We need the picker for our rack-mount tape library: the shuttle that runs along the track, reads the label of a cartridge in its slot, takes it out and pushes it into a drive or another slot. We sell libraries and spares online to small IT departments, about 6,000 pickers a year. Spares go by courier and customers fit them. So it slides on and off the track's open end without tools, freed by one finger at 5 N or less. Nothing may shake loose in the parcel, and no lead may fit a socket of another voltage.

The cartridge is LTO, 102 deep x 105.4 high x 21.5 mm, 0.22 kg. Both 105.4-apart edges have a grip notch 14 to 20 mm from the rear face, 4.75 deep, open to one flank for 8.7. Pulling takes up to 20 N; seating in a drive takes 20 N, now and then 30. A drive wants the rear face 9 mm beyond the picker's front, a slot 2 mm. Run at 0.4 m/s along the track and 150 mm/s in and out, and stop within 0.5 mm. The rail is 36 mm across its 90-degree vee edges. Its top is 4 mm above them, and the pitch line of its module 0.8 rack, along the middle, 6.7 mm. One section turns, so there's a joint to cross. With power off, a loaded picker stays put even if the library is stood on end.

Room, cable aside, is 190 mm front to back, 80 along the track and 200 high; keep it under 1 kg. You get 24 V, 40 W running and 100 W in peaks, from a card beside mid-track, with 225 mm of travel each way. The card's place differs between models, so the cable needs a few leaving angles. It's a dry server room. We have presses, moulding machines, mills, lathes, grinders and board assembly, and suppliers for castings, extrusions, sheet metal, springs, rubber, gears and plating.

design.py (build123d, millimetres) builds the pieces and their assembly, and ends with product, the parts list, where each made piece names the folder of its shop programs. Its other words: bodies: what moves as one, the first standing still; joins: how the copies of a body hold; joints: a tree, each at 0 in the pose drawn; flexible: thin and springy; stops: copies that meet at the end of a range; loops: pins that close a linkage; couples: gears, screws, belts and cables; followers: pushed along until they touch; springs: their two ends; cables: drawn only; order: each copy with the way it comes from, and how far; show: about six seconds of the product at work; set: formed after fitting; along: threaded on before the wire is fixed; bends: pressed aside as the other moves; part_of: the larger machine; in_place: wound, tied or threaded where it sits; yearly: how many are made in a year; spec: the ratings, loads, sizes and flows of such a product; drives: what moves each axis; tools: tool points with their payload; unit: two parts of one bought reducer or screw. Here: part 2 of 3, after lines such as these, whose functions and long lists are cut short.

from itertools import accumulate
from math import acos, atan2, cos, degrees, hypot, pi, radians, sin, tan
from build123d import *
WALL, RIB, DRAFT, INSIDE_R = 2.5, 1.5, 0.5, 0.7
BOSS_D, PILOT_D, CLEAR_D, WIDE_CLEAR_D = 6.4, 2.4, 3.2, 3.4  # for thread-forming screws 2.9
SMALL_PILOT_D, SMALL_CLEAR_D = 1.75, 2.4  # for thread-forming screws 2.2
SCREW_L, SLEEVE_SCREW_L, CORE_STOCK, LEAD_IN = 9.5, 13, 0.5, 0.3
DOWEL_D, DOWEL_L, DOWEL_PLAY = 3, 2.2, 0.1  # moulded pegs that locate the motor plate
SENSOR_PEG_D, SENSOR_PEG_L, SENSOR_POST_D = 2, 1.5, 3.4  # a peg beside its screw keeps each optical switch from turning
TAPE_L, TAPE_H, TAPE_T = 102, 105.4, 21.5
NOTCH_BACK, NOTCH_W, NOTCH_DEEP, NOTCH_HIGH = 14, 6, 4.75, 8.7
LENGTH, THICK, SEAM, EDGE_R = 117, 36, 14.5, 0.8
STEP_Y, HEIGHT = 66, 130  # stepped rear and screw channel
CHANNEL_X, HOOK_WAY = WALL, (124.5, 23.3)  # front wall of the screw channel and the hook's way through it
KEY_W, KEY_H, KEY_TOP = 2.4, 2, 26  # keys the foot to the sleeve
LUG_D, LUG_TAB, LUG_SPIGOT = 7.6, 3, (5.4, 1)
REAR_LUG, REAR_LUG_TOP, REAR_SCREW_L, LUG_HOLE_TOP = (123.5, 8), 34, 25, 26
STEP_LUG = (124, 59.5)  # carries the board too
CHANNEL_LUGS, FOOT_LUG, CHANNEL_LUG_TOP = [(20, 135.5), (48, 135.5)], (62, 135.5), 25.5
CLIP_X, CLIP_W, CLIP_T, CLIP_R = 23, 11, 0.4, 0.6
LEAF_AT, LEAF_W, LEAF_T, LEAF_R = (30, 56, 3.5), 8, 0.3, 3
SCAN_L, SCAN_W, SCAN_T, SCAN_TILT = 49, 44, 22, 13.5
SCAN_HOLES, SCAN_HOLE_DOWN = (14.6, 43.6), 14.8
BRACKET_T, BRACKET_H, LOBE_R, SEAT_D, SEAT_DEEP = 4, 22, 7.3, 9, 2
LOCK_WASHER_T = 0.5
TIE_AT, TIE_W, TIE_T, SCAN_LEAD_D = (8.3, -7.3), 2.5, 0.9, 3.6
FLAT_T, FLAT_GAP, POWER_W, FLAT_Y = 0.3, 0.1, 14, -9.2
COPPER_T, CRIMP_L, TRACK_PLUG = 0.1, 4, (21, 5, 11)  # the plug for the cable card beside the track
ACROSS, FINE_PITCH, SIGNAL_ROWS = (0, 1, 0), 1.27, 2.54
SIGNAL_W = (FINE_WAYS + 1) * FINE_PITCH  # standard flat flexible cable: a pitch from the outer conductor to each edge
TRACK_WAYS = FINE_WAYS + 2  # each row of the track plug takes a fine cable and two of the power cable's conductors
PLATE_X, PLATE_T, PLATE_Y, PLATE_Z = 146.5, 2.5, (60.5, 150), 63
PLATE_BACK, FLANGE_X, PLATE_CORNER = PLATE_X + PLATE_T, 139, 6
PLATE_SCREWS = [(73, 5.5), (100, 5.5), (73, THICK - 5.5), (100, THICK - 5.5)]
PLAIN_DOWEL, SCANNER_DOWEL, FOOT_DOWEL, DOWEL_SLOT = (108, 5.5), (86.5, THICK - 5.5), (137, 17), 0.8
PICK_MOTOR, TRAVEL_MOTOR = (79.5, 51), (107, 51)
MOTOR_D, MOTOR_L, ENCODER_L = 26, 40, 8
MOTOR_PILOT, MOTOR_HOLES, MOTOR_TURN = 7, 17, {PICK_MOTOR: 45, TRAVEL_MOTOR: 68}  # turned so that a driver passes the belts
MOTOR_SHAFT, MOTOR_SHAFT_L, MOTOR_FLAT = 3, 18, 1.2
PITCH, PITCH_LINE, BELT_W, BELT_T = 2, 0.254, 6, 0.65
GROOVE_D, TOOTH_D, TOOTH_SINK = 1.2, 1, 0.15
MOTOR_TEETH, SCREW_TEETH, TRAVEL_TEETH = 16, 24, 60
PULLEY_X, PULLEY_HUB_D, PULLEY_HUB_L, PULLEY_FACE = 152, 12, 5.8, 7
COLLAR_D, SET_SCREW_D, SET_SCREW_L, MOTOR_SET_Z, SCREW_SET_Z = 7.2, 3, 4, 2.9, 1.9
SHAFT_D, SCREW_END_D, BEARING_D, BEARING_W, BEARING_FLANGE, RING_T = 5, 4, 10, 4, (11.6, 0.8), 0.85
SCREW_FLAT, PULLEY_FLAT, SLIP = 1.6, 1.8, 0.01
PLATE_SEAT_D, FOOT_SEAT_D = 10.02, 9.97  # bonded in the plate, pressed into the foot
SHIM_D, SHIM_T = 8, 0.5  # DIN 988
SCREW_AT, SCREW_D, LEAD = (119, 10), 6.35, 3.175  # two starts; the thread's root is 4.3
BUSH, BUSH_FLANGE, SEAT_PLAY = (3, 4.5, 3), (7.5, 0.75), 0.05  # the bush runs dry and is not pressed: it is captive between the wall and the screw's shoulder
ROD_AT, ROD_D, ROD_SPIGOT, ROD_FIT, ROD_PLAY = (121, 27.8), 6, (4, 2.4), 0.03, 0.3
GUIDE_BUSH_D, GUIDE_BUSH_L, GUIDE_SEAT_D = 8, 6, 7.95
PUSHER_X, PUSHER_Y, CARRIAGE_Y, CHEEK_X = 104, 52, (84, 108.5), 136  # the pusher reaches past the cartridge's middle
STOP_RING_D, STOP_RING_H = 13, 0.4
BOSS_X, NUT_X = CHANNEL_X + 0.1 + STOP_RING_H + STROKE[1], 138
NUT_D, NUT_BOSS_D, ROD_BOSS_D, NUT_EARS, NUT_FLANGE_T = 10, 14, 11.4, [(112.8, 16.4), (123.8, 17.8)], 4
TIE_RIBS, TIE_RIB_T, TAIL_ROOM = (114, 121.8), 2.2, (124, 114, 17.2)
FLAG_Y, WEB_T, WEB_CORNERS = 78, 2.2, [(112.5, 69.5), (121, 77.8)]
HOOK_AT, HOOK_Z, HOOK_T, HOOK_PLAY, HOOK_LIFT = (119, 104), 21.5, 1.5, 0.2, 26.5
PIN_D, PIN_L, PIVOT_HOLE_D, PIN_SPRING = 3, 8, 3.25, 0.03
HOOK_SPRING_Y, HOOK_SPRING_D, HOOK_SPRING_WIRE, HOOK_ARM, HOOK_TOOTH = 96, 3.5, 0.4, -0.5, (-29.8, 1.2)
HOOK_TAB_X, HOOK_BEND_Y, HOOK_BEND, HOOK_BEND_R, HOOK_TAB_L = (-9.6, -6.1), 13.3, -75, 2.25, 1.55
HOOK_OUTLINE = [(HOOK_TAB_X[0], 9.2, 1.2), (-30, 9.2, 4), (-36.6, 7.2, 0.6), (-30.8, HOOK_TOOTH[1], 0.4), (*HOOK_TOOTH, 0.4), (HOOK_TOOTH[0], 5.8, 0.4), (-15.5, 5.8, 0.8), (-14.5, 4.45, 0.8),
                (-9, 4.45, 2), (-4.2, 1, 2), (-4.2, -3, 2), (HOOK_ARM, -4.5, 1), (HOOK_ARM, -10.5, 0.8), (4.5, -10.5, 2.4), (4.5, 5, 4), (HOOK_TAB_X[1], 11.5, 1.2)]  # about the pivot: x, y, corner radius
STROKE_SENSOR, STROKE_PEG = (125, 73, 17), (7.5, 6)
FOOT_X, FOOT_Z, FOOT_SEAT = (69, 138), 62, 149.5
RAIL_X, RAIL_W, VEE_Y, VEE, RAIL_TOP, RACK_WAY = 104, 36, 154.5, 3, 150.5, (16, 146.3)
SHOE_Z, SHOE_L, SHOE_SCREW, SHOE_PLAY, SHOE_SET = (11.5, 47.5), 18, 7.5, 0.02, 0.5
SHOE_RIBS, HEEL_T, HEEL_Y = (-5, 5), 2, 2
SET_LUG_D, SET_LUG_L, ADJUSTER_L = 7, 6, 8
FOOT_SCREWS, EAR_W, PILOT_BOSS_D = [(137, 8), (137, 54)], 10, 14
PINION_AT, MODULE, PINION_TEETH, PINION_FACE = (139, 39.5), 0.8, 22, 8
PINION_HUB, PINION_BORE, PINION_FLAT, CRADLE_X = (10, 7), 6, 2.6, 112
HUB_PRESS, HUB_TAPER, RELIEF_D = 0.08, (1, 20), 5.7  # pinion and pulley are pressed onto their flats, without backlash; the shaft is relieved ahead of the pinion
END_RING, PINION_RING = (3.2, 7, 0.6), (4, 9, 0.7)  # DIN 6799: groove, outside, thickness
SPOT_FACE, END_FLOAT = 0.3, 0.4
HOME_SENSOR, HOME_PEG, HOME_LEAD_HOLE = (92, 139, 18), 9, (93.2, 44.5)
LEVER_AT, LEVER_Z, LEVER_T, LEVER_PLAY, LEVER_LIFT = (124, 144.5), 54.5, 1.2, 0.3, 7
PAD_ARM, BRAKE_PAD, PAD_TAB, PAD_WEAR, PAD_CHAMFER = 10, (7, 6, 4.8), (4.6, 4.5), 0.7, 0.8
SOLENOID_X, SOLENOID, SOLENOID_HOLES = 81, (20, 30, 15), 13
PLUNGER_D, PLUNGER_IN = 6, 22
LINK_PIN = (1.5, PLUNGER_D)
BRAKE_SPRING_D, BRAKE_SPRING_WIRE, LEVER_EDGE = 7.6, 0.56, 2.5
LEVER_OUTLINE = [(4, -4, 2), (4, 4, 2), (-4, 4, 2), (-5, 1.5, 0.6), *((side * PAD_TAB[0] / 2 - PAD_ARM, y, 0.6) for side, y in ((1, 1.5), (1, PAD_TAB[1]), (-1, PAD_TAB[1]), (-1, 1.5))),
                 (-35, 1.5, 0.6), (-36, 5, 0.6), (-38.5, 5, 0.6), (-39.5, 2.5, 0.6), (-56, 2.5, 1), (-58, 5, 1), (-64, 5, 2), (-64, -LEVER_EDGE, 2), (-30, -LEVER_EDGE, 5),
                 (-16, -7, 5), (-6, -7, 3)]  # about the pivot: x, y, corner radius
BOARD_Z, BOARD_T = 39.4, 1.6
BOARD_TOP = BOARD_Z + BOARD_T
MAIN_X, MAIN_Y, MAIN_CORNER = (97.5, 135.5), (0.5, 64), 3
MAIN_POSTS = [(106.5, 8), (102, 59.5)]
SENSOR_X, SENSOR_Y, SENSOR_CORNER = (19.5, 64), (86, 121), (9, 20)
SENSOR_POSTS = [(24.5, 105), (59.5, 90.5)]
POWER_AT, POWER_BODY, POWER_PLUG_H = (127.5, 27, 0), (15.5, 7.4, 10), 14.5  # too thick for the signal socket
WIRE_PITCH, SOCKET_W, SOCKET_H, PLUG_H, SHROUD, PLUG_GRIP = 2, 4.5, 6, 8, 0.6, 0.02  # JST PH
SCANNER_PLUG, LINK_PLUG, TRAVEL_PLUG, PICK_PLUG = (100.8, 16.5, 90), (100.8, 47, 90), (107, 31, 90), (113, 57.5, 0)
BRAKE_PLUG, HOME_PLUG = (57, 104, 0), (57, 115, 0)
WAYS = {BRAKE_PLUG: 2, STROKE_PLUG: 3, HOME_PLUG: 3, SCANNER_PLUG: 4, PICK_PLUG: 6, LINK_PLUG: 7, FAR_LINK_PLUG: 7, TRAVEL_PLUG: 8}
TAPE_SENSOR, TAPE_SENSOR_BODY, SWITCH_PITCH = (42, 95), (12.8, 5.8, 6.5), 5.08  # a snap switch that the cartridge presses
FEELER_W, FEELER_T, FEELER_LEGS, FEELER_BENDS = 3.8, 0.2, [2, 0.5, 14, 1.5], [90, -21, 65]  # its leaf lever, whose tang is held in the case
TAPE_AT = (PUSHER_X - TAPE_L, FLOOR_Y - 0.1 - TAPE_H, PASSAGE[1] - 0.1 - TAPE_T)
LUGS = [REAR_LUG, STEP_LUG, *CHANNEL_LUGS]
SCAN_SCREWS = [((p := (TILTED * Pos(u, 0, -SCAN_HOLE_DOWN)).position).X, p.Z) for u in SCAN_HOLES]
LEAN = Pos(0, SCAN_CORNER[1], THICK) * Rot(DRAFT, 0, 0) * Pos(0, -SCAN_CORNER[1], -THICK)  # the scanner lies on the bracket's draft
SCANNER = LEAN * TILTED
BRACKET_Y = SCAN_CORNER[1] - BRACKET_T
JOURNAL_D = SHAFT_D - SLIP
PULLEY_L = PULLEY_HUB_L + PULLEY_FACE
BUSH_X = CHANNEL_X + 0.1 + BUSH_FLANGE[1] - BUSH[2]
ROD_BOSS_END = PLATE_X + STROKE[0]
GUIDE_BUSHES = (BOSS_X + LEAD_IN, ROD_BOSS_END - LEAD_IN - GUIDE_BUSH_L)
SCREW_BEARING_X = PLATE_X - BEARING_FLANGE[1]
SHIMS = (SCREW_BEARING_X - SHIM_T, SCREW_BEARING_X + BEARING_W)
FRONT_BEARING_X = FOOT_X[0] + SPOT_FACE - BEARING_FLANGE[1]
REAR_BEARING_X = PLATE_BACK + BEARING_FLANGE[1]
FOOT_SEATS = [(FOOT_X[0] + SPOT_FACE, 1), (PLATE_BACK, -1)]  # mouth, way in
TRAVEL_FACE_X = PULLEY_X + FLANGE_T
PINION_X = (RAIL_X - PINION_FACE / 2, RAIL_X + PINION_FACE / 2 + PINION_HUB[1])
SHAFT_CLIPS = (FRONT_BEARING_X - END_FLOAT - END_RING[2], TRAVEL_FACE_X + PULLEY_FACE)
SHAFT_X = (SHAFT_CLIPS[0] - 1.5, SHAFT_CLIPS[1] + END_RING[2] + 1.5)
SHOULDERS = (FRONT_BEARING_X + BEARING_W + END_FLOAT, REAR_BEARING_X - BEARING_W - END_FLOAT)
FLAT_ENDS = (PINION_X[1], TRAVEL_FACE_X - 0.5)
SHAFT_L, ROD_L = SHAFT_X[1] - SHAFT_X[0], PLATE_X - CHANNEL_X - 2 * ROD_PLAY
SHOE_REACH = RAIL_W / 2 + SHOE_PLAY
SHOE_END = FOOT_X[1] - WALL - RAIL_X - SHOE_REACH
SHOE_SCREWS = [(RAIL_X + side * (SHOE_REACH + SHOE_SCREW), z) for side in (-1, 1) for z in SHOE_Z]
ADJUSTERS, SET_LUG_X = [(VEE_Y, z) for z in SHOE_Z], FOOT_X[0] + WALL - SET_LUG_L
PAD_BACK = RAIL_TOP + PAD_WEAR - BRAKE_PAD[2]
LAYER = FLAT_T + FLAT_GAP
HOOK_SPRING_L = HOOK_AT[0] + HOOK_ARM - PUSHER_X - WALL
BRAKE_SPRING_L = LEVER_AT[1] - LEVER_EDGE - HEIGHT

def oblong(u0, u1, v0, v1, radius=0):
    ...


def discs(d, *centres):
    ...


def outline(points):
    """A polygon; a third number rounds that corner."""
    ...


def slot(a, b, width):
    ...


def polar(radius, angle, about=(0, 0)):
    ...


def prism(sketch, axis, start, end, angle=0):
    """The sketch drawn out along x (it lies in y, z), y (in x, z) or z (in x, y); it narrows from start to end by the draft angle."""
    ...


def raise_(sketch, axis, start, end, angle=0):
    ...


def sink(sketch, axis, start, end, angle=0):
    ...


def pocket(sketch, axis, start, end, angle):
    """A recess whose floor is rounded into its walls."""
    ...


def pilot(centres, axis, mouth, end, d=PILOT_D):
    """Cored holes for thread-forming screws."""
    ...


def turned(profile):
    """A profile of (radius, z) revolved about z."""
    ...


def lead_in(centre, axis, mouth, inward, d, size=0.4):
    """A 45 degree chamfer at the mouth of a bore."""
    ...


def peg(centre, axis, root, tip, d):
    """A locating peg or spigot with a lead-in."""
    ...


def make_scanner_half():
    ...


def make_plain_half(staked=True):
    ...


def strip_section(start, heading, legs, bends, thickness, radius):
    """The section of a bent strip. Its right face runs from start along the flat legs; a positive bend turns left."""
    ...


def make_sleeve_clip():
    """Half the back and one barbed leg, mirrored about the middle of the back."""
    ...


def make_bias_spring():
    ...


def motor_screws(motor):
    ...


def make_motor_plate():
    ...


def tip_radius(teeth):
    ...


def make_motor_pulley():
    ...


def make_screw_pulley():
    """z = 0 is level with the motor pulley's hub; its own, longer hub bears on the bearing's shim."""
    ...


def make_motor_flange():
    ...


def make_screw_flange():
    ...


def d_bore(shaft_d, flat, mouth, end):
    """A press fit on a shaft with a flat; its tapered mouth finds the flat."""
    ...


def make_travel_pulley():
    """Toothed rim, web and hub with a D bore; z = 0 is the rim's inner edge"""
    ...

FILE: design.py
def belt_run(small, small_teeth, large, large_teeth):
    """The belt's teeth, and the angles at which a groove of each pulley meets one."""
    r1, r2 = tip_radius(small_teeth) + PITCH_LINE, tip_radius(large_teeth) + PITCH_LINE
    apart, line = hypot(large[0] - small[0], large[1] - small[1]), degrees(atan2(large[1] - small[1], large[0] - small[0]))
    spread = degrees(acos((r1 - r2) / apart))
    span, arc1, arc2 = apart * sin(radians(spread)), r1 * radians(360 - 2 * spread), r2 * radians(2 * spread)
    total, sunk = arc1 + arc2 + 2 * span, PITCH_LINE + TOOTH_SINK
    count, teeth, turns = round(total / PITCH), [], []
    for s in (k * total / count for k in range(count)):
        if s < arc1:
            teeth.append(polar(r1 - sunk, line + spread + degrees(s / r1), small))
        elif s < arc1 + span:
            teeth.append(polar(s - arc1, line - spread + 90, polar(r1 - sunk, line - spread, small)))
        elif s < arc1 + span + arc2:
            turns.append(line - spread + degrees((s - arc1 - span) / r2))
            teeth.append(polar(r2 - sunk, turns[-1], large))
        else:
            teeth.append(polar(s - arc1 - span - arc2, line + spread + 90, polar(r2 - sunk, line + spread, large)))
    return teeth, (line + spread, turns[len(turns) // 2]), (line + spread, line - spread)


PICK_BELT = (PICK_MOTOR, MOTOR_TEETH, SCREW_AT, SCREW_TEETH)
TRAVEL_BELT = (TRAVEL_MOTOR, MOTOR_TEETH, PINION_AT, TRAVEL_TEETH)


def belt(small, small_teeth, large, large_teeth):
    teeth, _, (a, b) = belt_run(small, small_teeth, large, large_teeth)
    with BuildPart() as band:
        with BuildSketch(Plane.YZ):
            for grow, mode in ((BELT_T, Mode.ADD), (0, Mode.SUBTRACT)):
                r1, r2 = tip_radius(small_teeth) + grow, tip_radius(large_teeth) + grow
                with BuildLine():
                    ThreePointArc(polar(r1, a, small), polar(r1, (a + b) / 2 + 180, small), polar(r1, b, small))
                    Line(polar(r1, b, small), polar(r2, b, large))
                    ThreePointArc(polar(r2, b, large), polar(r2, (a + b) / 2, large), polar(r2, a, large))
                    Line(polar(r2, a, large), polar(r1, a, small))
                make_face(mode=mode)
            with Locations(*teeth):
                Circle(TOOTH_D / 2)
        extrude(amount=BELT_W)
    return band.part


def make_pick_belt():
    return belt(*PICK_BELT)


def make_travel_belt():
    return belt(*TRAVEL_BELT)


# ---------------------------------------------------------------- pick axis

def hook_slot():
    """The room for the hook between the cheeks, with the tunnel for its spring; it is open to the rear."""
    half = HOOK_T / 2 + HOOK_PLAY + 0.1
    blade = prism(oblong(CARRIAGE_Y[0] + WALL, TAIL_ROOM[1], HOOK_Z - half, HOOK_Z + half), "x", CHEEK_X, PUSHER_X + WALL, DRAFT)
    return blade + prism(discs(HOOK_SPRING_D + 0.8, (HOOK_SPRING_Y, HOOK_Z)), "x", CHEEK_X, PUSHER_X + WALL, DRAFT)


def tail_slot():
    """The room for the hook's tail and tab between the two bosses; it is open to the front."""
    x, y, z = TAIL_ROOM
    return prism(oblong(y - 0.4, HEIGHT, z, HOOK_Z + HOOK_T / 2 + HOOK_PLAY + 0.1), "x", BOSS_X - 1, x, DRAFT)


def behind_pusher():
    return prism(oblong(PUSHER_Y - 5, CARRIAGE_Y[0], HOOK_Z - 8, HOOK_Z + 8), "x", CHEEK_X, PUSHER_X + WALL, DRAFT)


def make_carriage(drilled=True):
    """Two cheeks round the hook, closed in front by the pusher, whose web runs on as the sensor's flag; ribs tie the bosses of the nut and the guide bushes together."""
    low, high = HOOK_Z - HOOK_T / 2 - HOOK_PLAY - WALL, HOOK_Z + HOOK_T / 2 + HOOK_PLAY + WALL
    root, edge = PUSHER_X + WALL, CARRIAGE_Y[0] + 1
    with BuildPart() as carriage:
        raise_(oblong(PUSHER_Y, CARRIAGE_Y[1], low, high), "x", BOSS_X, PUSHER_X, DRAFT)
        raise_(oblong(CARRIAGE_Y[0] - 1, TIE_RIBS[0] + TIE_RIB_T, low, high), "x", BOSS_X, CHEEK_X, DRAFT)
        add(behind_pusher(), mode=Mode.SUBTRACT)
        web = outline([(root, PUSHER_Y), (WEB_CORNERS[0][0], PUSHER_Y), *WEB_CORNERS, (CHEEK_X, FLAG_Y), (CHEEK_X, edge), (root, edge)])
        add(prism(web, "z", low, high) & prism(oblong(PUSHER_Y + 0.3, edge, HOOK_Z - WEB_T / 2, HOOK_Z + WEB_T / 2), "x", root, CHEEK_X, DRAFT))
        # The nut's boss with the ring that ends the stroke, the guide's boss, and the ribs between them
        raise_(discs(NUT_BOSS_D, SCREW_AT), "x", BOSS_X, NUT_X, DRAFT)
        raise_(discs(STOP_RING_D, SCREW_AT), "x", BOSS_X, BOSS_X - STOP_RING_H)
        raise_(discs(5, *NUT_EARS), "x", BOSS_X, NUT_X, DRAFT)
        raise_(discs(ROD_BOSS_D, ROD_AT), "x", BOSS_X, ROD_BOSS_END, DRAFT)
        raise_(oblong(TIE_RIBS[0], ROD_AT[0], high - WALL, high), "x", BOSS_X, CHEEK_X, DRAFT)
        for y in TIE_RIBS:
            raise_(oblong(y, y + TIE_RIB_T, SCREW_AT[1] + 3, high - 0.2), "x", BOSS_X, CHEEK_X, DRAFT)
        add([hook_slot(), tail_slot()], mode=Mode.SUBTRACT)
        sink(discs(NUT_D + 0.4, SCREW_AT), "x", NUT_X, BOSS_X - STOP_RING_H, DRAFT)
        lead_in(SCREW_AT, "x", NUT_X, -1, NUT_D + 0.4)
        sink(discs(GUIDE_SEAT_D if drilled else GUIDE_SEAT_D - CORE_STOCK, ROD_AT), "x", ROD_BOSS_END, BOSS_X, 0 if drilled else DRAFT)
        for mouth, inward in ((BOSS_X, 1), (ROD_BOSS_END, -1)):
            lead_in(ROD_AT, "x", mouth, inward, GUIDE_SEAT_D, LEAD_IN)
        for ear, end in zip(NUT_EARS, (BOSS_X, TAIL_ROOM[0])):
            pilot([ear], "x", NUT_X, end, SMALL_PILOT_D)
        sink(discs(PIN_D, HOOK_AT), "z", low - 1, high + 1)
    return carriage.part


def hook_outline(tail_end):
    return [*HOOK_OUTLINE, *((x, tail_end) for x in HOOK_TAB_X[::-1])]


def make_hook():
    """Nose and tooth, an arm for the spring, and a tail whose end is bent down as a tab."""
    with BuildPart() as hook:
        raise_(outline(hook_outline(HOOK_BEND_Y - 0.5)), "z", 0, HOOK_T)
        raise_(strip_section((HOOK_BEND_Y - 1, 0), 0, [1, HOOK_TAB_L], [HOOK_BEND], HOOK_T, HOOK_BEND_R), "x", *HOOK_TAB_X)
        sink(discs(PIVOT_HOLE_D), "z", 0, HOOK_T)
    return hook.part


def make_guide_rod():
    d, long, r = ROD_SPIGOT[0] - ROD_FIT, ROD_SPIGOT[1], (ROD_D - ROD_FIT) / 2
    end = [(0, -long), (d / 2 - 0.3, -long), (d / 2, 0.3 - long), (d / 2, 0), (r - LEAD_IN, 0), (r, LEAD_IN)]
    with BuildPart() as rod:
        turned(end + [(x, ROD_L - z) for x, z in reversed(end)])
    return rod.part


def coil(d, wire, length):
    """The room that a compression spring fills as it is fitted."""
    with BuildPart() as spring:
        raise_(discs(d), "z", 0, length)
        sink(discs(d - 2 * wire), "z", 0, length)
    return spring.part


def make_hook_spring():
    return coil(HOOK_SPRING_D, HOOK_SPRING_WIRE, HOOK_SPRING_L)


def make_lead_screw():
    """z is the product's x: a tip for the bush, the thread, and a journal under the thread's root, with a flat for the pulley."""
    start, shoulder, end = BUSH_X, BUSH_X + BUSH[2] + 0.6, PULLEY_X + PULLEY_L
    tip, r, journal = BUSH[0] / 2 - 0.02, SCREW_D / 2, (SCREW_END_D - SLIP) / 2
    with BuildPart() as screw:
        turned([(0, start), (tip - 0.4, start), (tip, start + 0.4), (tip, shoulder), (r - 0.5, shoulder), (r, shoulder + 0.5), (r, SHIMS[0]), (journal, SHIMS[0]),
                (journal, end - 0.4), (journal - 0.4, end), (0, end)])
        sink(oblong(SCREW_FLAT, SCREW_D, -SCREW_D, SCREW_D), "z", PULLEY_X - 0.5, PULLEY_X + PULLEY_HUB_L - 1)
    return screw.part


def make_lead_nut():
    """Its supplier trims the flange to two ears."""
    with BuildPart() as nut:
        raise_(discs(NUT_D, SCREW_AT), "x", NUT_X - 9, NUT_X)
        chamfer(nut.edges().group_by(Axis.X)[0], 0.4)
        raise_(discs(NUT_BOSS_D - 0.5, SCREW_AT), "x", NUT_X, NUT_X + NUT_FLANGE_T)
        for ear in NUT_EARS:
            raise_(slot(SCREW_AT, ear, 6), "x", NUT_X, NUT_X + NUT_FLANGE_T)
        sink(discs(SCREW_D, SCREW_AT), "x", BOSS_X, NUT_X + NUT_FLANGE_T)
        sink(discs(SMALL_CLEAR_D, *NUT_EARS), "x", NUT_X, NUT_X + NUT_FLANGE_T)
    return nut.part


# ---------------------------------------------------------------- travel axis and brake

def foot_pocket():
    return oblong(FOOT_X[0] + WALL, FOOT_X[1] - WALL, WALL, FOOT_Z - WALL, 1.2)


def make_foot(machined=True):
    """A tray that straddles the rail, open toward it; it holds both bearings of the pinion shaft."""
    base, fence, stock = HEIGHT + WALL, FOOT_SEAT + WALL, 0 if machined else CORE_STOCK
    (pinion_y, pinion_z), (ear_x, ear_y), ear_z = PINION_AT, FOOT_LUG, CHANNEL_LUG_TOP
    gap = (LEVER_Z - LEVER_T / 2 - LEVER_PLAY, LEVER_Z + LEVER_T / 2 + LEVER_PLAY)
    with BuildPart() as foot:
        raise_(oblong(*FOOT_X, 0, FOOT_Z, 3), "y", HEIGHT, fence, DRAFT)
        pocket(foot_pocket(), "y", fence, base, DRAFT)
        sink(oblong(FOOT_X[0] + WALL, FOOT_X[1] - WALL, -1, FOOT_Z + 1), "y", FOOT_SEAT, fence)
        # Ribbed bosses under the four shoes, and lugs on the front fence for their adjusting screws
        for x, z in SHOE_SCREWS:
            side = 1 if x > RAIL_X else -1
            raise_(discs(BOSS_D, (x, z)), "y", base, FOOT_SEAT, DRAFT)
            raise_(oblong(RAIL_X + side * (SHOE_REACH - VEE), FOOT_X[side > 0] - side, z - 1, z + 1), "y", base, FOOT_SEAT, DRAFT)
        for mouth in (HEIGHT, FOOT_SEAT):
            pilot(SHOE_SCREWS, "y", mouth, (HEIGHT + FOOT_SEAT) / 2)
        for y, z in ADJUSTERS:
            raise_(discs(SET_LUG_D, (y, z)), "x", FOOT_X[0] + WALL, SET_LUG_X, DRAFT)
            raise_(oblong(fence - 1, y, z - SET_LUG_D / 2, z + SET_LUG_D / 2), "x", FOOT_X[0] + WALL, FOOT_X[0] + 0.3)
        sink(discs(SET_SCREW_D if machined else SET_SCREW_D - 0.8, *ADJUSTERS), "x", SET_LUG_X, FOOT_X[0] + WALL)
        # The bearings' seats; the rear one's boss is the motor plate's pilot
        raise_(oblong(FOOT_X[0] + 1, FRONT_BEARING_X + BEARING_W + 0.3, pinion_z - 7, pinion_z + 7), "y", base, pinion_y + 7, DRAFT)
        raise_(discs(PILOT_BOSS_D + 0.3, PINION_AT), "x", FOOT_X[1] - 1, PLATE_X - 0.3, DRAFT)
        peg(PINION_AT, "x", PLATE_X - 0.3, PLATE_BACK, PILOT_BOSS_D)
        sink(discs(FOOT_SEAT_D - stock, PINION_AT), "x", FOOT_X[0] - 1, FRONT_BEARING_X + BEARING_W + 1)
        sink(discs(FOOT_SEAT_D - stock, PINION_AT), "x", PLATE_BACK, FOOT_X[1] - WALL - 1, 0 if machined else DRAFT)
        sink(discs(BEARING_FLANGE[0] + 0.6, PINION_AT), "x", FOOT_X[0] - 1, FOOT_X[0] + SPOT_FACE)
        for mouth, inward in FOOT_SEATS:
            lead_in(PINION_AT, "x", mouth, inward, FOOT_SEAT_D, LEAD_IN)
        # The pinion's opening, and a cradle that holds its hub while the shaft goes in
        sink(oblong(RAIL_X - PINION_FACE / 2 - 1.5, RAIL_X + PINION_FACE / 2 + 1.5, pinion_z - 8.5, pinion_z + 8.5, 1), "y", HEIGHT, base)
        cradle = prism(oblong(CRADLE_X - 1, CRADLE_X + 1, pinion_z - 6.5, pinion_z + 6.5), "y", base, pinion_y - 2, DRAFT)
        add(cradle - prism(discs(PINION_HUB[0] + 0.7, PINION_AT), "x", *PINION_X))
        # The brake lever runs between two gusseted ribs, which are cut back over its pad, and out through the front wall
        pad_x, low_y = LEVER_AT[0] - PAD_ARM, PAD_BACK - 1.9
        for z0, z1, far in ((gap[0] - 1.8, gap[0] + 0.05, pinion_z + 8.8), (gap[1] + 1.8, gap[1] - 0.05, FOOT_Z - 1)):
            side = prism(oblong(pad_x - 3, FOOT_X[1] - 1, z0, z1), "y", base, LEVER_AT[1] + 4, DRAFT)
            add(side - prism(oblong(pad_x - 9, LEVER_AT[0] - 4, 0, FOOT_Z), "y", fence, low_y, 2))
            raise_(oblong(pad_x - 0.9, pad_x + 0.9, far, (z0 + z1) / 2), "y", base, low_y, DRAFT)
        sink(oblong(RAIL_X - RACK_WAY[0] / 2, RAIL_X + RACK_WAY[0] / 2, -1, FOOT_Z + 1), "y", fence, RACK_WAY[1], 2)
        sink(oblong(FOOT_X[0] - 1, FOOT_X[0] + WALL + 1, gap[0] - 0.15, gap[1] + 0.15), "y", fence, base + 1.5, DRAFT)
        sink(discs(PIN_D - stock, LEVER_AT), "z", gap[0] - 2, FOOT_Z)
        sink(discs(4, (SOLENOID_X, LEVER_AT[1])), "z", FOOT_Z - WALL - 1, FOOT_Z)
        sink(discs(BRAKE_SPRING_D + 0.6, (SOLENOID_X, LEVER_Z)), "y", HEIGHT, base + INSIDE_R)
        sink(discs(2.3, *solenoid_screws()), "y", HEIGHT, base)
        # The home sensor's posts and the way for its lead, which lets the plug through
        x, y, z = HOME_SENSOR
        raise_(discs(BOSS_D, (x, z)), "y", base, y + 2, DRAFT)
        pilot([(x, z)], "y", y + 2, HEIGHT + 1.5)
        raise_(discs(SENSOR_POST_D, (x, z + HOME_PEG)), "y", base, y - 1.2, DRAFT)
        peg((x, z + HOME_PEG), "y", y - 1.2, y - 1 + SENSOR_PEG_L, SENSOR_PEG_D)
        x, z = HOME_LEAD_HOLE
        sink(oblong(x - 2.7, x + 2.7, z - 4.5, z + 4.5, 0.8), "y", HEIGHT, base)
        # An ear and a keyway for the sleeve; two stubs and a peg for the motor plate
        raise_(oblong(ear_x - EAR_W / 2, FOOT_X[0] + 1, ear_z, ear_z + WALL), "y", HEIGHT, ear_y + EAR_W / 2, DRAFT)
        if machined:
            sink(discs(CLEAR_D, FOOT_LUG), "z", ear_z - 1, ear_z + WALL + 1)
        sink(oblong(RAIL_X - (KEY_W + DOWEL_PLAY) / 2, RAIL_X + (KEY_W + DOWEL_PLAY) / 2, SEAM - 1, KEY_TOP + 1, 0.5), "y", HEIGHT, base)
        raise_(discs(BOSS_D + 0.6, *FOOT_SCREWS), "x", FOOT_X[1] - 1, PLATE_X, DRAFT)
        sink(discs(PILOT_D, *FOOT_SCREWS), "x", FOOT_X[1] - 1, PLATE_X)
        raise_(discs(DOWEL_D + 1, FOOT_DOWEL), "x", FOOT_X[1] - 1, PLATE_X - 0.3, DRAFT)
        peg(FOOT_DOWEL, "x", PLATE_X - 0.3, PLATE_X + DOWEL_L, DOWEL_D)
    return foot.part


def solenoid_screws():
    return [(SOLENOID_X + side * SOLENOID_HOLES / 2, LEVER_Z) for side in (-1, 1)]


def make_rail_shoe():
    """The vee's root is the origin; x points away from the rail."""
    seat, end = FOOT_SEAT - VEE_Y, SHOE_END
    with BuildPart() as shoe:
        raise_(outline([(-VEE, seat), (end, seat), (end, seat + WALL), (WALL + 0.1, seat + WALL, 0.8), (WALL, 1.5, 1.5), (-1.5, VEE + WALL, 1), (-VEE, VEE + WALL), (-VEE, VEE), (0, 0), (-VEE, -VEE)]),
               "z", -SHOE_L / 2, SHOE_L / 2)
        raise_(oblong(end - HEEL_T, end, -SHOE_L / 2 - 1, SHOE_L / 2 + 1), "y", seat, HEEL_Y, 2 * DRAFT)
        add(prism(oblong(-2 * VEE, end, -SHOE_L / 2, SHOE_L / 2), "y", seat, 2 * VEE, 2 * DRAFT), mode=Mode.INTERSECT)
        # A rib on each side of the screw, from the vee to the heel that the fence or the adjusting screw bears on
        brace = prism(outline([(1, seat + 1), (end - 1, seat + 1), (end - 1, HEEL_Y - 0.3), (0.5, 3.3)]), "z", -SHOE_L / 2, SHOE_L / 2)
        for z in SHOE_RIBS:
            add(brace & prism(oblong(0, end, z - 1, z + 1), "y", seat, 2 * VEE, DRAFT))
        # Lead-ins for the joint between the fixed and the turning rail
        for side in (-1, 1):
            mouth = [Plane.XY.offset(side * z) * outline([(-2 * VEE, -2 * VEE - grow), (grow, 0), (-2 * VEE, 2 * VEE + grow)]) for z, grow in ((SHOE_L / 2 - 2, -0.1), (SHOE_L / 2, 0.7))]
            loft(mouth, ruled=True, mode=Mode.SUBTRACT)
        sink(slot((SHOE_SCREW - SHOE_SET, 0), (SHOE_SCREW + SHOE_SET, 0), CLEAR_D), "y", seat, 0)
    return shoe.part


def gear_section(module, teeth, backlash=0.2, pressure=20):
    pitch_r = module * teeth / 2
    base_r, tip_r, root_r = pitch_r * cos(radians(pressure)), pitch_r + module, pitch_r - 1.25 * module
    involute = lambda r: degrees(tan(acos(base_r / r)) - acos(base_r / r))
    half = lambda r: 90 / teeth - degrees(backlash / 2 / pitch_r) + involute(pitch_r) - involute(r)
    with BuildSketch() as sketch:
        with BuildLine():
            for middle in (k * 360 / teeth for k in range(teeth)):
                at = lambda r, side: polar(r, middle + side * half(max(r, base_r)))
                for side in (-1, 1):
                    Line(at(root_r, side), at(base_r, side))
                    ThreePointArc(at(base_r, side), at(pitch_r, side), at(tip_r, side))
                ThreePointArc(at(tip_r, -1), polar(tip_r, middle), at(tip_r, 1))
                ThreePointArc(at(root_r, 1), polar(root_r, middle + 180 / teeth), polar(root_r, middle + 360 / teeth - half(base_r)))
        make_face()
    return sketch.sketch


def make_pinion():
    """Its D bore goes over the shaft's front journal and relief, and is pressed on up to the end of the flat."""
    hub_d, hub_l = PINION_HUB
    with BuildPart() as pinion:
        raise_(gear_section(MODULE, PINION_TEETH), "z", 0, PINION_FACE)
        pocket(discs(12.6) - discs(9.2), "z", 0, PINION_FACE - WALL, 2 * DRAFT)
        raise_(discs(hub_d), "z", PINION_FACE, PINION_FACE + hub_l, DRAFT)
        d_bore(PINION_BORE, PINION_FLAT, PINION_FACE + hub_l, 0)
    return pinion.part


def shaft_grooves():
    """(from, to, diameter) along the pinion shaft."""
    (d, _, t), (pinion_d, _, pinion_t) = END_RING, PINION_RING
    front, rear, pinion = (x - SHAFT_X[0] for x in (*SHAFT_CLIPS, PINION_X[0]))
    return [(front, front + t + 0.05, d), (rear - 0.05, rear + t, d), (pinion - pinion_t, pinion + 0.05, pinion_d)]

def make_pinion_shaft():
    r, body = JOURNAL_D / 2, PINION_BORE / 2
    a, b = (x - SHAFT_X[0] for x in SHOULDERS)
    with BuildPart() as shaft:
        turned([(0, 0), (r - 0.4, 0), (r, 0.4), (r, a), (body - 0.2, a), (body, a + 0.2), (body, b - 0.2), (body - 0.2, b), (r, b), (r, SHAFT_L - 0.4), (r - 0.4, SHAFT_L), (0, SHAFT_L)])
        for start, end, d in shaft_grooves():
            sink(discs(PINION_BORE + 1) - discs(d), "z", start, end)
        sink(discs(PINION_BORE + 1) - discs(RELIEF_D), "z", a, PINION_X[0] - SHAFT_X[0])
        sink(oblong(PINION_FLAT, SHAFT_D, -SHAFT_D, SHAFT_D), "z", 0, FLAT_ENDS[0] - SHAFT_X[0])
        sink(oblong(PULLEY_FLAT, SHAFT_D, -SHAFT_D, SHAFT_D), "z", FLAT_ENDS[1] - SHAFT_X[0], SHAFT_L)
    return shaft.part


def link_slot():
    x = SOLENOID_X - LEVER_AT[0]
    return (x - 0.4, 0), (x + 0.4, 0), LINK_PIN[0] + 0.3


def make_brake_lever():
    """From the pivot: the tab for the pad, a rest on the shoe, the plunger's eye and the thumb end."""
    with BuildPart() as lever:
        raise_(outline(LEVER_OUTLINE), "z", 0, LEVER_T)
        sink(discs(PIVOT_HOLE_D, (0, 0)), "z", 0, LEVER_T)
        sink(slot(*link_slot()), "z", 0, LEVER_T)
    return lever.part


def make_brake_pad():
    """It is bonded over the lever's tab; y runs from its back to the rail, and the chamfer leads it onto the rail's end."""
    (long, wide, high), (tab, reach) = BRAKE_PAD, PAD_TAB
    with BuildPart() as pad:
        raise_(oblong(-long / 2, long / 2, -wide / 2, wide / 2), "y", 0, high, 2 * DRAFT)
        chamfer(pad.edges().group_by(Axis.Y)[-1], PAD_CHAMFER)
        sink(oblong(-tab / 2, tab / 2, -LEVER_T / 2, LEVER_T / 2), "y", 0, LEVER_AT[1] + reach - PAD_BACK)
    return pad.part


def make_brake_spring():
    return coil(BRAKE_SPRING_D, BRAKE_SPRING_WIRE, BRAKE_SPRING_L)


# ---------------------------------------------------------------- boards

def main_outline():
    (x0, x1), (y0, y1) = MAIN_X, MAIN_Y
    return [(x0, y0), (x1 - MAIN_CORNER, y0), (x1, y0 + MAIN_CORNER), (x1, y1), (x0, y1)]


def sensor_outline():
    (x0, x1), (y0, y1) = SENSOR_X, SENSOR_Y
    return [(x0 + SENSOR_CORNER[0], y0), (x1, y0), (x1, y1), (x0, y1), (x0, y0 + SENSOR_CORNER[1])]


def board(points, holes):
    with BuildPart() as laminate:
        raise_(outline(points), "z", 0, BOARD_T)
        sink(discs(CLEAR_D, *holes), "z", 0, BOARD_T)
    return laminate.part


def make_shuttle_board():
    return board(main_outline(), [*MAIN_POSTS, STEP_LUG])


def make_sensor_board():
    return board(sensor_outline(), SENSOR_POSTS)


# ---------------------------------------------------------------- bought parts

def pan_screw(d, length, head_d, head_h, point=0.0):
    tip = [(0.1 * d, -length), (d / 2, point - length)] if point else [(0.38 * d, -length), (d / 2, 0.12 * d - length)]
    with BuildPart() as screw:
        turned([(0, -length), *tip, (d / 2, 0), (head_d / 2, 0), (head_d / 2, head_h, 0.55 * head_h), (0, head_h)])
        for turn in (45, 135):
            sink(Rot(0, 0, turn) * oblong(-0.3 * head_d, 0.3 * head_d, -0.08 * head_d, 0.08 * head_d), "z", head_h, 0.35 * head_h, 8)
    return screw.part


def set_screw(length):
    with BuildPart() as screw:
        turned([(0, -length), (1.15, -length), (1.5, 0.35 - length), (1.5, 0), (0, 0)])
        sink(outline([polar(0.866, 60 * k) for k in range(6)]), "z", -1.5, 0)
    return screw.part


def spring_pin(d, length):
    with BuildPart() as pin:
        raise_(discs(d + PIN_SPRING), "z", 0, length)
        chamfer(pin.edges().filter_by(GeomType.CIRCLE), d / 10)
        sink(discs(0.6 * d), "z", 0, length)
    return pin.part


def make_lock_washer():
    with BuildPart() as washer:
        raise_(discs(7.8), "z", 0, LOCK_WASHER_T)
        sink(discs(1.4, *(polar(3.7, 45 * k) for k in range(8))), "z", 0, LOCK_WASHER_T)
        sink(discs(3.6), "z", 0, LOCK_WASHER_T)
    return washer.part


def e_clip(groove, outside, thick):
    with BuildPart() as clip:
        raise_(discs(outside), "z", 0, thick)
        sink(discs(groove), "z", 0, thick)
        sink(outline([(0, 0.2 - groove / 2), (outside / 2 + 0.5, -0.1 - groove / 2), (outside / 2 + 0.5, groove / 2 + 0.1), (0, groove / 2 - 0.2)]), "z", 0, thick)
    return clip.part


def bearing_outer(bore):
    """With its shields; z = 0 is the flange's free face."""
    (flange_d, flange_t), r, w, shield = BEARING_FLANGE, BEARING_D / 2, BEARING_W, bore / 2 + RING_T + 0.05
    with BuildPart() as ring:
        turned([(shield, 0.3), (4.3, 0.3), (4.3, 0), (flange_d / 2, 0), (flange_d / 2, flange_t), (r, flange_t), (r, w - 0.2), (r - 0.2, w), (4.3, w), (4.3, w - 0.3), (shield, w - 0.3)])
    return ring.part


def bearing_inner(bore):
    return ring(bore, bore + 2 * RING_T, BEARING_W)


def ring(bore, outside, length):
    with BuildPart() as part:
        raise_(discs(outside), "z", 0, length)
        sink(discs(bore), "z", 0, length)
    return part.part


def make_bush():
    (bore, outside, long), (flange_d, flange_t) = BUSH, BUSH_FLANGE
    with BuildPart() as bush:
        turned([(bore / 2, 0), (outside / 2 - LEAD_IN, 0), (outside / 2, LEAD_IN), (outside / 2, long - flange_t), (flange_d / 2, long - flange_t), (flange_d / 2, long), (bore / 2, long)])
    return bush.part


def make_guide_bush():
    with BuildPart() as bush:
        add(ring(ROD_D, GUIDE_BUSH_D, GUIDE_BUSH_L))
        chamfer(bush.edges().filter_by(GeomType.CIRCLE), 0.2)
    return bush.part


def make_motor():
    """z = 0 is the mounting face; the tapped holes lie on x."""
    with BuildPart() as motor:
        raise_(discs(MOTOR_D), "z", -MOTOR_L, 0)
        chamfer(motor.edges().filter_by(GeomType.CIRCLE), 0.6)
        for z in (-5, 4.6 - MOTOR_L):
            add(prism(discs(MOTOR_D + 1) - discs(MOTOR_D - 0.6), "z", z, z + 0.4), mode=Mode.SUBTRACT)
        raise_(discs(MOTOR_PILOT), "z", 0, 2)
        sink(discs(MOTOR_SHAFT + 0.06), "z", -MOTOR_L, 2)
        sink(discs(3, (-MOTOR_HOLES / 2, 0), (MOTOR_HOLES / 2, 0)), "z", -5, 0)
    return motor.part


def make_motor_shaft():
    with BuildPart() as shaft:
        raise_(discs(MOTOR_SHAFT - SLIP), "z", -MOTOR_L - ENCODER_L + 3, MOTOR_SHAFT_L)
        chamfer(shaft.edges().filter_by(GeomType.CIRCLE), 0.3)
        sink(oblong(MOTOR_FLAT, MOTOR_SHAFT, -2, 2), "z", 5, MOTOR_SHAFT_L)
    return shaft.part


def make_encoder():
    back = -MOTOR_L - ENCODER_L
    with BuildPart() as encoder:
        raise_(discs(MOTOR_D), "z", back, -MOTOR_L)
        fillet(encoder.edges().group_by(Axis.Z)[0], 1.5)
        sink(discs(MOTOR_SHAFT + 0.06), "z", back + 2.9, -MOTOR_L)
    return encoder.part


def make_scanner():
    """The origin is the top front corner on the bracket's side; the window faces -x."""
    with BuildPart() as scanner:
        raise_(oblong(0, SCAN_L, -SCAN_T, 0, 0.4), "y", 0, SCAN_W)
        sink(oblong(6, SCAN_W - 6, -15, -4, 1.5), "x", 0, 0.8)
        # Seam of the side window's blanking plate
        sink(slot((24.3, 5), (24.3, -4), 14.2) - slot((24.3, 5), (24.3, -4), 13.4), "y", 0, 1)
        sink(discs(3, *((u, -SCAN_HOLE_DOWN) for u in SCAN_HOLES)), "y", 0, 6)
    return scanner.part


def make_scanner_window():
    with BuildPart() as pane:
        raise_(oblong(6, SCAN_W - 6, -15, -4, 1.5), "x", 0.2, 0.8)
    return pane.part


def make_tie_anchor():
    y, z = TIE_AT
    with BuildPart() as anchor:
        raise_(oblong(y - 6.25, y + 6.25, z - 6.25, z + 6.25, 1), "x", SCAN_L, SCAN_L + 1.2)
        raise_(oblong(y - 3.2, y + 3.2, z - 2.3, z + 2.3), "x", SCAN_L + 1.2, SCAN_L + 3.2, 10)
        sink(oblong(SCAN_L + 1.2, SCAN_L + 1.2 + TIE_T, y - 1.5, y + 1.5), "z", z - 5, z + 5)
    return anchor.part


def make_cable_tie():
    """Drawn tight round the anchor's saddle and the scanner's lead."""
    y, z = TIE_AT
    back, front = SCAN_L + 1.2 + TIE_T, SCAN_L + 3.3 + SCAN_LEAD_D
    with BuildPart() as tie:
        raise_(outline([(back - TIE_T, z - 2.5 - TIE_T, 1), (front + TIE_T, z - 2.5 - TIE_T, 3.3), (front + TIE_T, z + 2.5 + TIE_T, 3.3), (back - TIE_T, z + 2.5 + TIE_T, 1)]), "y", y - TIE_W / 2, y + TIE_W / 2)
        raise_(oblong(back + 0.5, back + 4, z - 6.2, z - 2.5, 0.5), "y", y - 2.2, y + 2.2)
        sink(outline([(back, z - 2.5), (front, z - 2.5, 2.4), (front, z + 2.5, 2.4), (back, z + 2.5)]), "y", y - 3, y + 3)
    return tie.part


def make_solenoid():
    """z = 0 is the mounting face; the plunger comes out along +z"""
    wide, long, thick = SOLENOID
    with BuildPart() as solenoid:
        raise_(oblong(-wide / 2, wide / 2, -long, 0, 1.5), "y", -thick / 2, thick / 2)
        sink(oblong(1.5 - wide / 2, wide / 2 - 1.5, 1.5 - long, -4), "y", -thick, thick)
        raise_(oblong(2.5 - wide / 2, wide / 2 - 2.5, 0.5 - thick / 2, thick / 2 - 0.5, 3), "z", 1.5 - long, -4)
        sink(discs(PLUNGER_D + 0.2), "z", -PLUNGER_IN, 0)
        sink(discs(2, (-SOLENOID_HOLES / 2, 0), (SOLENOID_HOLES / 2, 0)), "z", -4, 0)
    return solenoid.part


def plunger_stroke():
    return (LEVER_AT[0] - SOLENOID_X) * tan(radians(LEVER_LIFT))


def make_plunger():
    eye = LEVER_AT[1] - HEIGHT
    with BuildPart() as plunger:
        raise_(discs(PLUNGER_D), "z", plunger_stroke() - PLUNGER_IN, eye + 2.2)
        sink(oblong(-PLUNGER_D, PLUNGER_D, -LEVER_T / 2 - 0.15, LEVER_T / 2 + 0.15), "z", eye - LEVER_EDGE - 0.6, eye + 3)
        sink(discs(LINK_PIN[0], (0, eye)), "y", -PLUNGER_D, PLUNGER_D)
    return plunger.part


def make_stroke_sensor():
    """A slotted optical switch; the origin is under its screw"""
    beam = HOOK_Z - STROKE_SENSOR[2]
    with BuildPart() as switch:
        raise_(oblong(-3, 5, -3, 3, 0.8), "z", 0, 2)
        raise_(oblong(4, 10.5, -3, 9), "z", 0, 2 * beam)
        sink(oblong(3, 10, beam - 1.5, beam + 1.5), "x", 3, 11)
        sink(discs(CLEAR_D), "z", 0, 2)
        sink(discs(SENSOR_PEG_D + DOWEL_PLAY, STROKE_PEG), "z", 0, SENSOR_PEG_L + 0.3)
    return switch.part


def make_home_sensor():
    """A reflective optical switch that looks along z at the rail; the origin is under its screw"""
    with BuildPart() as switch:
        raise_(oblong(-3, 3, -3, 5, 0.8), "z", 0, 2)
        raise_(oblong(-3, 3, 4, 12), "z", -3, 6.5)
        sink(discs(2.4, (0, 6.3), (0, 9.7)), "z", 6, 6.5)
        sink(discs(CLEAR_D), "z", 0, 2)
        sink(discs(SENSOR_PEG_D + DOWEL_PLAY, (0, HOME_PEG)), "z", -3, SENSOR_PEG_L - 2.7)
    return switch.part


def make_tape_sensor():
    """z = 0 is the board's underside."""
    long, wide, high = TAPE_SENSOR_BODY
    with BuildPart() as switch:
        raise_(oblong(-long / 2, long / 2, -wide / 2, wide / 2, 0.4), "z", 0, -high)
        raise_(oblong(-1.9, -0.7, -1.4, 1.4), "z", -high, -high - 0.7)
        sink(discs(2, (-3.25, -1.5), (3.25, -1.5)), "y", -wide, wide)
        add(make_sensor_lever(), mode=Mode.SUBTRACT)
    return switch.part


def make_sensor_lever():
    """As the cartridge presses it; with the sleeve empty it stands 2 lower, and the carriage passes under it."""
    long, _, high = TAPE_SENSOR_BODY
    with BuildPart() as lever:
        raise_(strip_section((0.6 - long / 2, FEELER_LEGS[0] + 1 - high), -90, FEELER_LEGS, FEELER_BENDS, FEELER_T, 1), "y", -FEELER_W / 2, FEELER_W / 2)
    return lever.part


def socket(long, wide, high, latch=False):
    """A shrouded header with a keyway in its front wall."""
    with BuildPart() as header:
        raise_(oblong(-long / 2, long / 2, -wide / 2, wide / 2), "z", 0, high)
        sink(oblong(SHROUD - long / 2, long / 2 - SHROUD, SHROUD - wide / 2, wide / 2 - SHROUD), "z", 1.5, high)
        sink(oblong(-1.8, 1.8, -wide / 2, 0), "z", 5 if latch else 2.5, high)
    return header.part


def plug(long, wide, high, top, cable=None, ways=0):
    """Its key fills the socket's keyway. cable: width of the flat cables and their rows; ways: round wires."""
    with BuildPart() as housing:
        raise_(oblong(SHROUD - long / 2, long / 2 - SHROUD, SHROUD - PLUG_GRIP - wide / 2, wide / 2 - SHROUD + PLUG_GRIP), "z", 1.5, high)
        raise_(oblong(-long / 2, long / 2, -wide / 2, wide / 2), "z", high, top)
        if cable:
            width, rows = cable
            raise_(oblong(-1.6, 1.6, -wide / 2 - 0.8, 0), "z", 5.5, top - 1.5)
            raise_(oblong(-3.2, 3.2, -wide / 2 - 1.4, 0), "z", top - 3, top - 1.5)  # the latch's thumb tab and its catch
            raise_(outline([(-wide / 2, 5.5), (-wide / 2 - 0.8, 5.5), (-wide / 2 - 1.4, 6.5), (-wide / 2, 6.5)]), "x", -1.6, 1.6)
            for y in rows:
                sink(oblong(-width / 2, width / 2, y - FLAT_T / 2, y + FLAT_T / 2), "z", top - CRIMP_L, top)
        else:
            raise_(oblong(-1.6, 1.6, -wide / 2, 0), "z", 3, high)
            sink(discs(1.3, *(((k - (ways - 1) / 2) * WIRE_PITCH, 0) for k in range(ways))), "z", top - 1.5, top)
    return housing.part


def make_track_plug():
    """The three layers of the flat cable enter at z = 0."""
    long, wide, high = TRACK_PLUG
    with BuildPart() as housing:
        raise_(oblong(-long / 2, long / 2, -wide / 2, wide / 2, 0.5), "z", 0, high / 2)
        raise_(oblong(SHROUD - long / 2, long / 2 - SHROUD, SHROUD - wide / 2, wide / 2 - SHROUD), "z", high / 2, high)
        raise_(oblong(-1.6, 1.6, -wide / 2 - 0.8, 0), "z", 1.5, high - 2)
        for width, y in ((POWER_W, LAYER), (SIGNAL_W, 0), (SIGNAL_W, -LAYER)):
            sink(oblong(-width / 2, width / 2, y - FLAT_T / 2, y + FLAT_T / 2), "z", 0, CRIMP_L)
        sink(discs(0.7, *(((k - (TRACK_WAYS - 1) / 2) * FINE_PITCH, y) for k in range(TRACK_WAYS) for y in (-1, 1))), "z", high - 3, high)
    return housing.part


def wire_body(ways):
    return (ways + 1) * WIRE_PITCH - 0.1, SOCKET_W, SOCKET_H


def wire_socket(at):
    return socket(*wire_body(WAYS[at]))


def wire_plug(at):
    return plug(*wire_body(WAYS[at]), PLUG_H, ways=WAYS[at])


def make_cartridge():
    with BuildPart() as cartridge:
        raise_(oblong(0, TAPE_L, 0, TAPE_H, 1.5), "z", 0, TAPE_T)
        notch = TAPE_L - NOTCH_BACK
        for y in (0, TAPE_H):
            sink(oblong(notch - NOTCH_W, notch, y - NOTCH_DEEP, y + NOTCH_DEEP), "z", TAPE_T - NOTCH_HIGH, TAPE_T)
        sink(discs(44, (TAPE_L / 2, TAPE_H / 2)), "z", TAPE_T - 1.5, TAPE_T)
    return cartridge.part


# ---------------------------------------------------------------- places

def along_x(x, at, turn=0, way=1):
    """The piece's z along +x or -x through (y, z); its x is turned from +y toward +z."""
    return Plane((x, *at), x_dir=(0, cos(radians(turn)), sin(radians(turn))), z_dir=(way, 0, 0)).location


def along_y(y, at, turn=0, way=1):
    """The piece's z along +y or -y through (x, z); its x is turned from +x toward +z."""
    return Plane((at[0], y, at[1]), x_dir=(cos(radians(turn)), 0, sin(radians(turn))), z_dir=(0, way, 0)).location


def on_board(at):
    return Pos(at[0], at[1], BOARD_TOP) * Rot(0, 0, at[2])


def meshed(groove, teeth, near):
    """The angle near the one given at which a pulley's grooves meet the belt's teeth."""
    step = 360 / teeth
    return groove + round((near - groove) / step) * step


PICK_TURN, SCREW_TURN = (meshed(a, z, near) for a, z, near in zip(belt_run(*PICK_BELT)[1], PICK_BELT[1::2], (90, 180)))
TRAVEL_TURN, PINION_TURN = (meshed(a, z, 90) for a, z in zip(belt_run(*TRAVEL_BELT)[1], TRAVEL_BELT[1::2]))
PICK_PULLEY = along_x(PULLEY_X, PICK_MOTOR, PICK_TURN)
TRAVEL_PULLEY = along_x(TRAVEL_FACE_X + PULLEY_L, TRAVEL_MOTOR, TRAVEL_TURN, -1)
SCREW_PULLEY = along_x(PULLEY_X, SCREW_AT, SCREW_TURN)
BEARINGS = [along_x(REAR_BEARING_X, PINION_AT, way=-1), along_x(FRONT_BEARING_X, PINION_AT)]
SOLENOID_PLACE = along_y(HEIGHT, (SOLENOID_X, LEVER_Z))
ADJUSTER_X = RAIL_X - SHOE_REACH - SHOE_END + (VEE_Y - FOOT_SEAT - 1.15) * tan(radians(2 * DRAFT)) - ADJUSTER_L

if __name__ == "__main__":
    screw, sleeve_screw, machine_screw = pan_screw(2.9, SCREW_L, 5.5, 2.4, 2.3), pan_screw(2.9, SLEEVE_SCREW_L, 5.5, 2.4, 2.3), pan_screw(3, 6, 5.6, 2.4)
    motor, encoder, motor_shaft, motor_pulley, motor_flange = make_motor(), make_encoder(), make_motor_shaft(), make_motor_pulley(), make_motor_flange()
    outer_ring, inner_ring, shim, end_ring = bearing_outer(SHAFT_D), bearing_inner(SHAFT_D), ring(SCREW_END_D, SHIM_D, SHIM_T), e_clip(*END_RING)
    shoe, lock_washer, pivot_pin, solenoid_screw = make_rail_shoe(), make_lock_washer(), spring_pin(PIN_D, PIN_L), pan_screw(2, 5, 4, 1.6)
    hub_screw, adjuster, nut_screw, guide_bush = set_screw(SET_SCREW_L), set_screw(ADJUSTER_L), pan_screw(2.2, 9.5, 4.2, 1.8, 1.75), make_guide_bush()
    narrow_socket, narrow_plug, link_socket, link_plug = wire_socket(HOME_PLUG), wire_plug(HOME_PLUG), wire_socket(LINK_PLUG), wire_plug(LINK_PLUG)
    assembly = Compound(children=[
        Location() * make_plain_half(),  # Plain half-1
        Location() * make_scanner_half(),  # Scanner half-1
        Plane((CLIP_X, -CLIP_T, (THICK + CLIP_T) / 2), x_dir=(0, 0, 1), z_dir=(0, 1, 0)).location * make_sleeve_clip(),  # Sleeve clip-1
        *[Pos(*lug, SEAM - LUG_TAB) * Rot(180, 0, 0) * sleeve_screw for lug in LUGS[1:]],  # Sleeve screw
        Pos(*REAR_LUG, SEAM - LUG_TAB) * Rot(180, 0, 0) * pan_screw(2.9, REAR_SCREW_L, 5.5, 2.4, 2.3),  # Rear screw-1
        Pos(*LEAF_AT) * make_bias_spring(),  # Bias spring-1
        Pos(*TAPE_AT) * make_cartridge(),  # Cartridge-1
        Location() * make_carriage(),  # Carriage-1
        Pos(*HOOK_AT, HOOK_Z - HOOK_T / 2) * make_hook(),  # Hook-1
        Pos(*HOOK_AT, HOOK_Z - PIN_L / 2) * pivot_pin,  # Pivot pin-1
        along_x(PUSHER_X + WALL, (HOOK_SPRING_Y, HOOK_Z)) * make_hook_spring(),  # Hook spring-1
        along_x(0, SCREW_AT, SCREW_TURN) * make_lead_screw(),  # Lead screw-1
        Location() * make_lead_nut(),  # Lead nut-1
        *[along_x(NUT_X + NUT_FLANGE_T, at) * nut_screw for at in NUT_EARS],  # Nut screw
        *[along_x(x, ROD_AT) * guide_bush for x in GUIDE_BUSHES],  # Guide bush
        *[along_x(x, SCREW_AT) * shim for x in SHIMS],  # Shim
        along_x(SCREW_BEARING_X, SCREW_AT) * bearing_outer(SCREW_END_D),  # Screw bearing outer ring-1
        along_x(SCREW_BEARING_X, SCREW_AT) * bearing_inner(SCREW_END_D),  # Screw bearing inner ring-1
        along_x(BUSH_X, SCREW_AT) * make_bush(),  # Bush-1
        along_x(CHANNEL_X + ROD_PLAY, ROD_AT) * make_guide_rod(),  # Guide rod-1
        Pos(*STROKE_SENSOR) * make_stroke_sensor(),  # Stroke sensor-1
        Pos(*STROKE_SENSOR) * Pos(0, 0, 2) * screw,  # Sensor screw-1
        Location() * make_motor_plate(),  # Motor plate-1
        *[along_x(PLATE_BACK, at) * screw for at in PLATE_SCREWS + FOOT_SCREWS],  # Plate screw
        *[place * outer_ring for place in BEARINGS],  # Bearing outer ring
        *[place * inner_ring for place in BEARINGS],  # Bearing inner ring
        *[along_x(PLATE_X, at, MOTOR_TURN[at]) * motor for at in (PICK_MOTOR, TRAVEL_MOTOR)],  # Motor
        *[along_x(PLATE_X, at, MOTOR_TURN[at]) * encoder for at in (PICK_MOTOR, TRAVEL_MOTOR)],  # Encoder
        *[along_x(PLATE_X, at, turn) * motor_shaft for at, turn in ((PICK_MOTOR, PICK_TURN), (TRAVEL_MOTOR, TRAVEL_TURN))],  # Motor rotor
        *[along_x(PLATE_BACK, at) * machine_screw for at in motor_screws(PICK_MOTOR) + motor_screws(TRAVEL_MOTOR)],  # Motor screw
        *[place * motor_pulley for place in (PICK_PULLEY, TRAVEL_PULLEY)],  # Motor pulley
        *[place * Pos(0, 0, PULLEY_L) * motor_flange for place in (PICK_PULLEY, TRAVEL_PULLEY)],  # Motor flange
        *[place * Pos(MOTOR_FLAT + SET_SCREW_L, 0, MOTOR_SET_Z) * Rot(0, 90, 0) * hub_screw for place in (PICK_PULLEY, TRAVEL_PULLEY)],  # Set screw
        SCREW_PULLEY * make_screw_pulley(),  # Screw pulley-1
        SCREW_PULLEY * Pos(0, 0, PULLEY_L) * make_screw_flange(),  # Screw flange-1
        SCREW_PULLEY * Pos(SCREW_FLAT + SET_SCREW_L, 0, SCREW_SET_Z) * Rot(0, 90, 0) * hub_screw,  # Set screw-3
        Pos(PULLEY_X + PULLEY_L - 0.4 - BELT_W, 0, 0) * make_pick_belt(),  # Pick belt-1
        Pos(TRAVEL_FACE_X + 0.5, 0, 0) * make_travel_belt(),  # Travel belt-1
        along_x(TRAVEL_FACE_X, PINION_AT, PINION_TURN) * make_travel_pulley(),  # Travel pulley-1
        along_x(SHAFT_X[0], PINION_AT, PINION_TURN) * make_pinion_shaft(),  # Pinion shaft-1
        *[along_x(x, PINION_AT, 180) * end_ring for x in SHAFT_CLIPS],  # Retaining ring
        along_x(PINION_X[0], PINION_AT, PINION_TURN) * make_pinion(),  # Pinion-1
        along_x(PINION_X[0] - PINION_RING[2], PINION_AT, 180) * e_clip(*PINION_RING),  # Pinion ring-1
        Location() * make_foot(),  # Foot-1
        Pos(*FOOT_LUG, CHANNEL_LUG_TOP + WALL) * screw,  # Foot screw-1
        *[Pos(RAIL_X + side * SHOE_REACH, VEE_Y, z) * Rot(0, 90 - 90 * side, 0) * shoe for side in (-1, 1) for z in SHOE_Z],  # Rail shoe
        *[along_y(FOOT_SEAT + WALL, at) * screw for at in SHOE_SCREWS],  # Shoe screw
        *[along_x(ADJUSTER_X, at, way=-1) * adjuster for at in ADJUSTERS],  # Adjusting screw
        along_y(HOME_SENSOR[1] + 2, HOME_SENSOR[::2], 180) * make_home_sensor(),  # Home sensor-1
        along_y(HOME_SENSOR[1] + 4, HOME_SENSOR[::2]) * screw,  # Sensor screw-2
        Pos(*LEVER_AT, LEVER_Z - LEVER_T / 2) * make_brake_lever(),  # Brake lever-1
        Pos(LEVER_AT[0] - PAD_ARM, PAD_BACK, LEVER_Z) * make_brake_pad(),  # Brake pad-1
        Pos(*LEVER_AT, FOOT_Z - PIN_L - 2) * pivot_pin,  # Pivot pin-2
        SOLENOID_PLACE * make_solenoid(),  # Solenoid-1
        SOLENOID_PLACE * make_plunger(),  # Plunger-1
        SOLENOID_PLACE * make_brake_spring(),  # Brake spring-1
        Pos(SOLENOID_X, LEVER_AT[1], LEVER_Z - LINK_PIN[1] / 2) * spring_pin(*LINK_PIN),  # Link pin-1
        *[along_y(HEIGHT + WALL, at) * solenoid_screw for at in solenoid_screws()],  # Solenoid screw
        SCANNER * make_scanner(),  # Scanner-1
        SCANNER * make_scanner_window(),  # Scanner window-1
        SCANNER * make_tie_anchor(),  # Tie anchor-1
        SCANNER * make_cable_tie(),  # Cable tie-1
        *[LEAN * along_y(BRACKET_Y + SEAT_DEEP, at, way=-1) * lock_washer for at in SCAN_SCREWS],  # Lock washer
        *[LEAN * along_y(BRACKET_Y + SEAT_DEEP - LOCK_WASHER_T, at, way=-1) * machine_screw for at in SCAN_SCREWS],  # Scanner screw
        Pos(0, 0, BOARD_Z) * make_shuttle_board(),  # Shuttle board-1
        Pos(0, 0, BOARD_Z) * make_sensor_board(),  # Sensor board-1
        *[Pos(*at, BOARD_TOP) * screw for at in (*MAIN_POSTS, STEP_LUG, *SENSOR_POSTS)],  # Board screw
        Pos(*TAPE_SENSOR, BOARD_Z) * make_tape_sensor(),  # Cartridge sensor-1
        Pos(*TAPE_SENSOR, BOARD_Z) * make_sensor_lever(),  # Sensor lever-1
        on_board(POWER_AT) * socket(*POWER_BODY, latch=True),  # Power socket-1
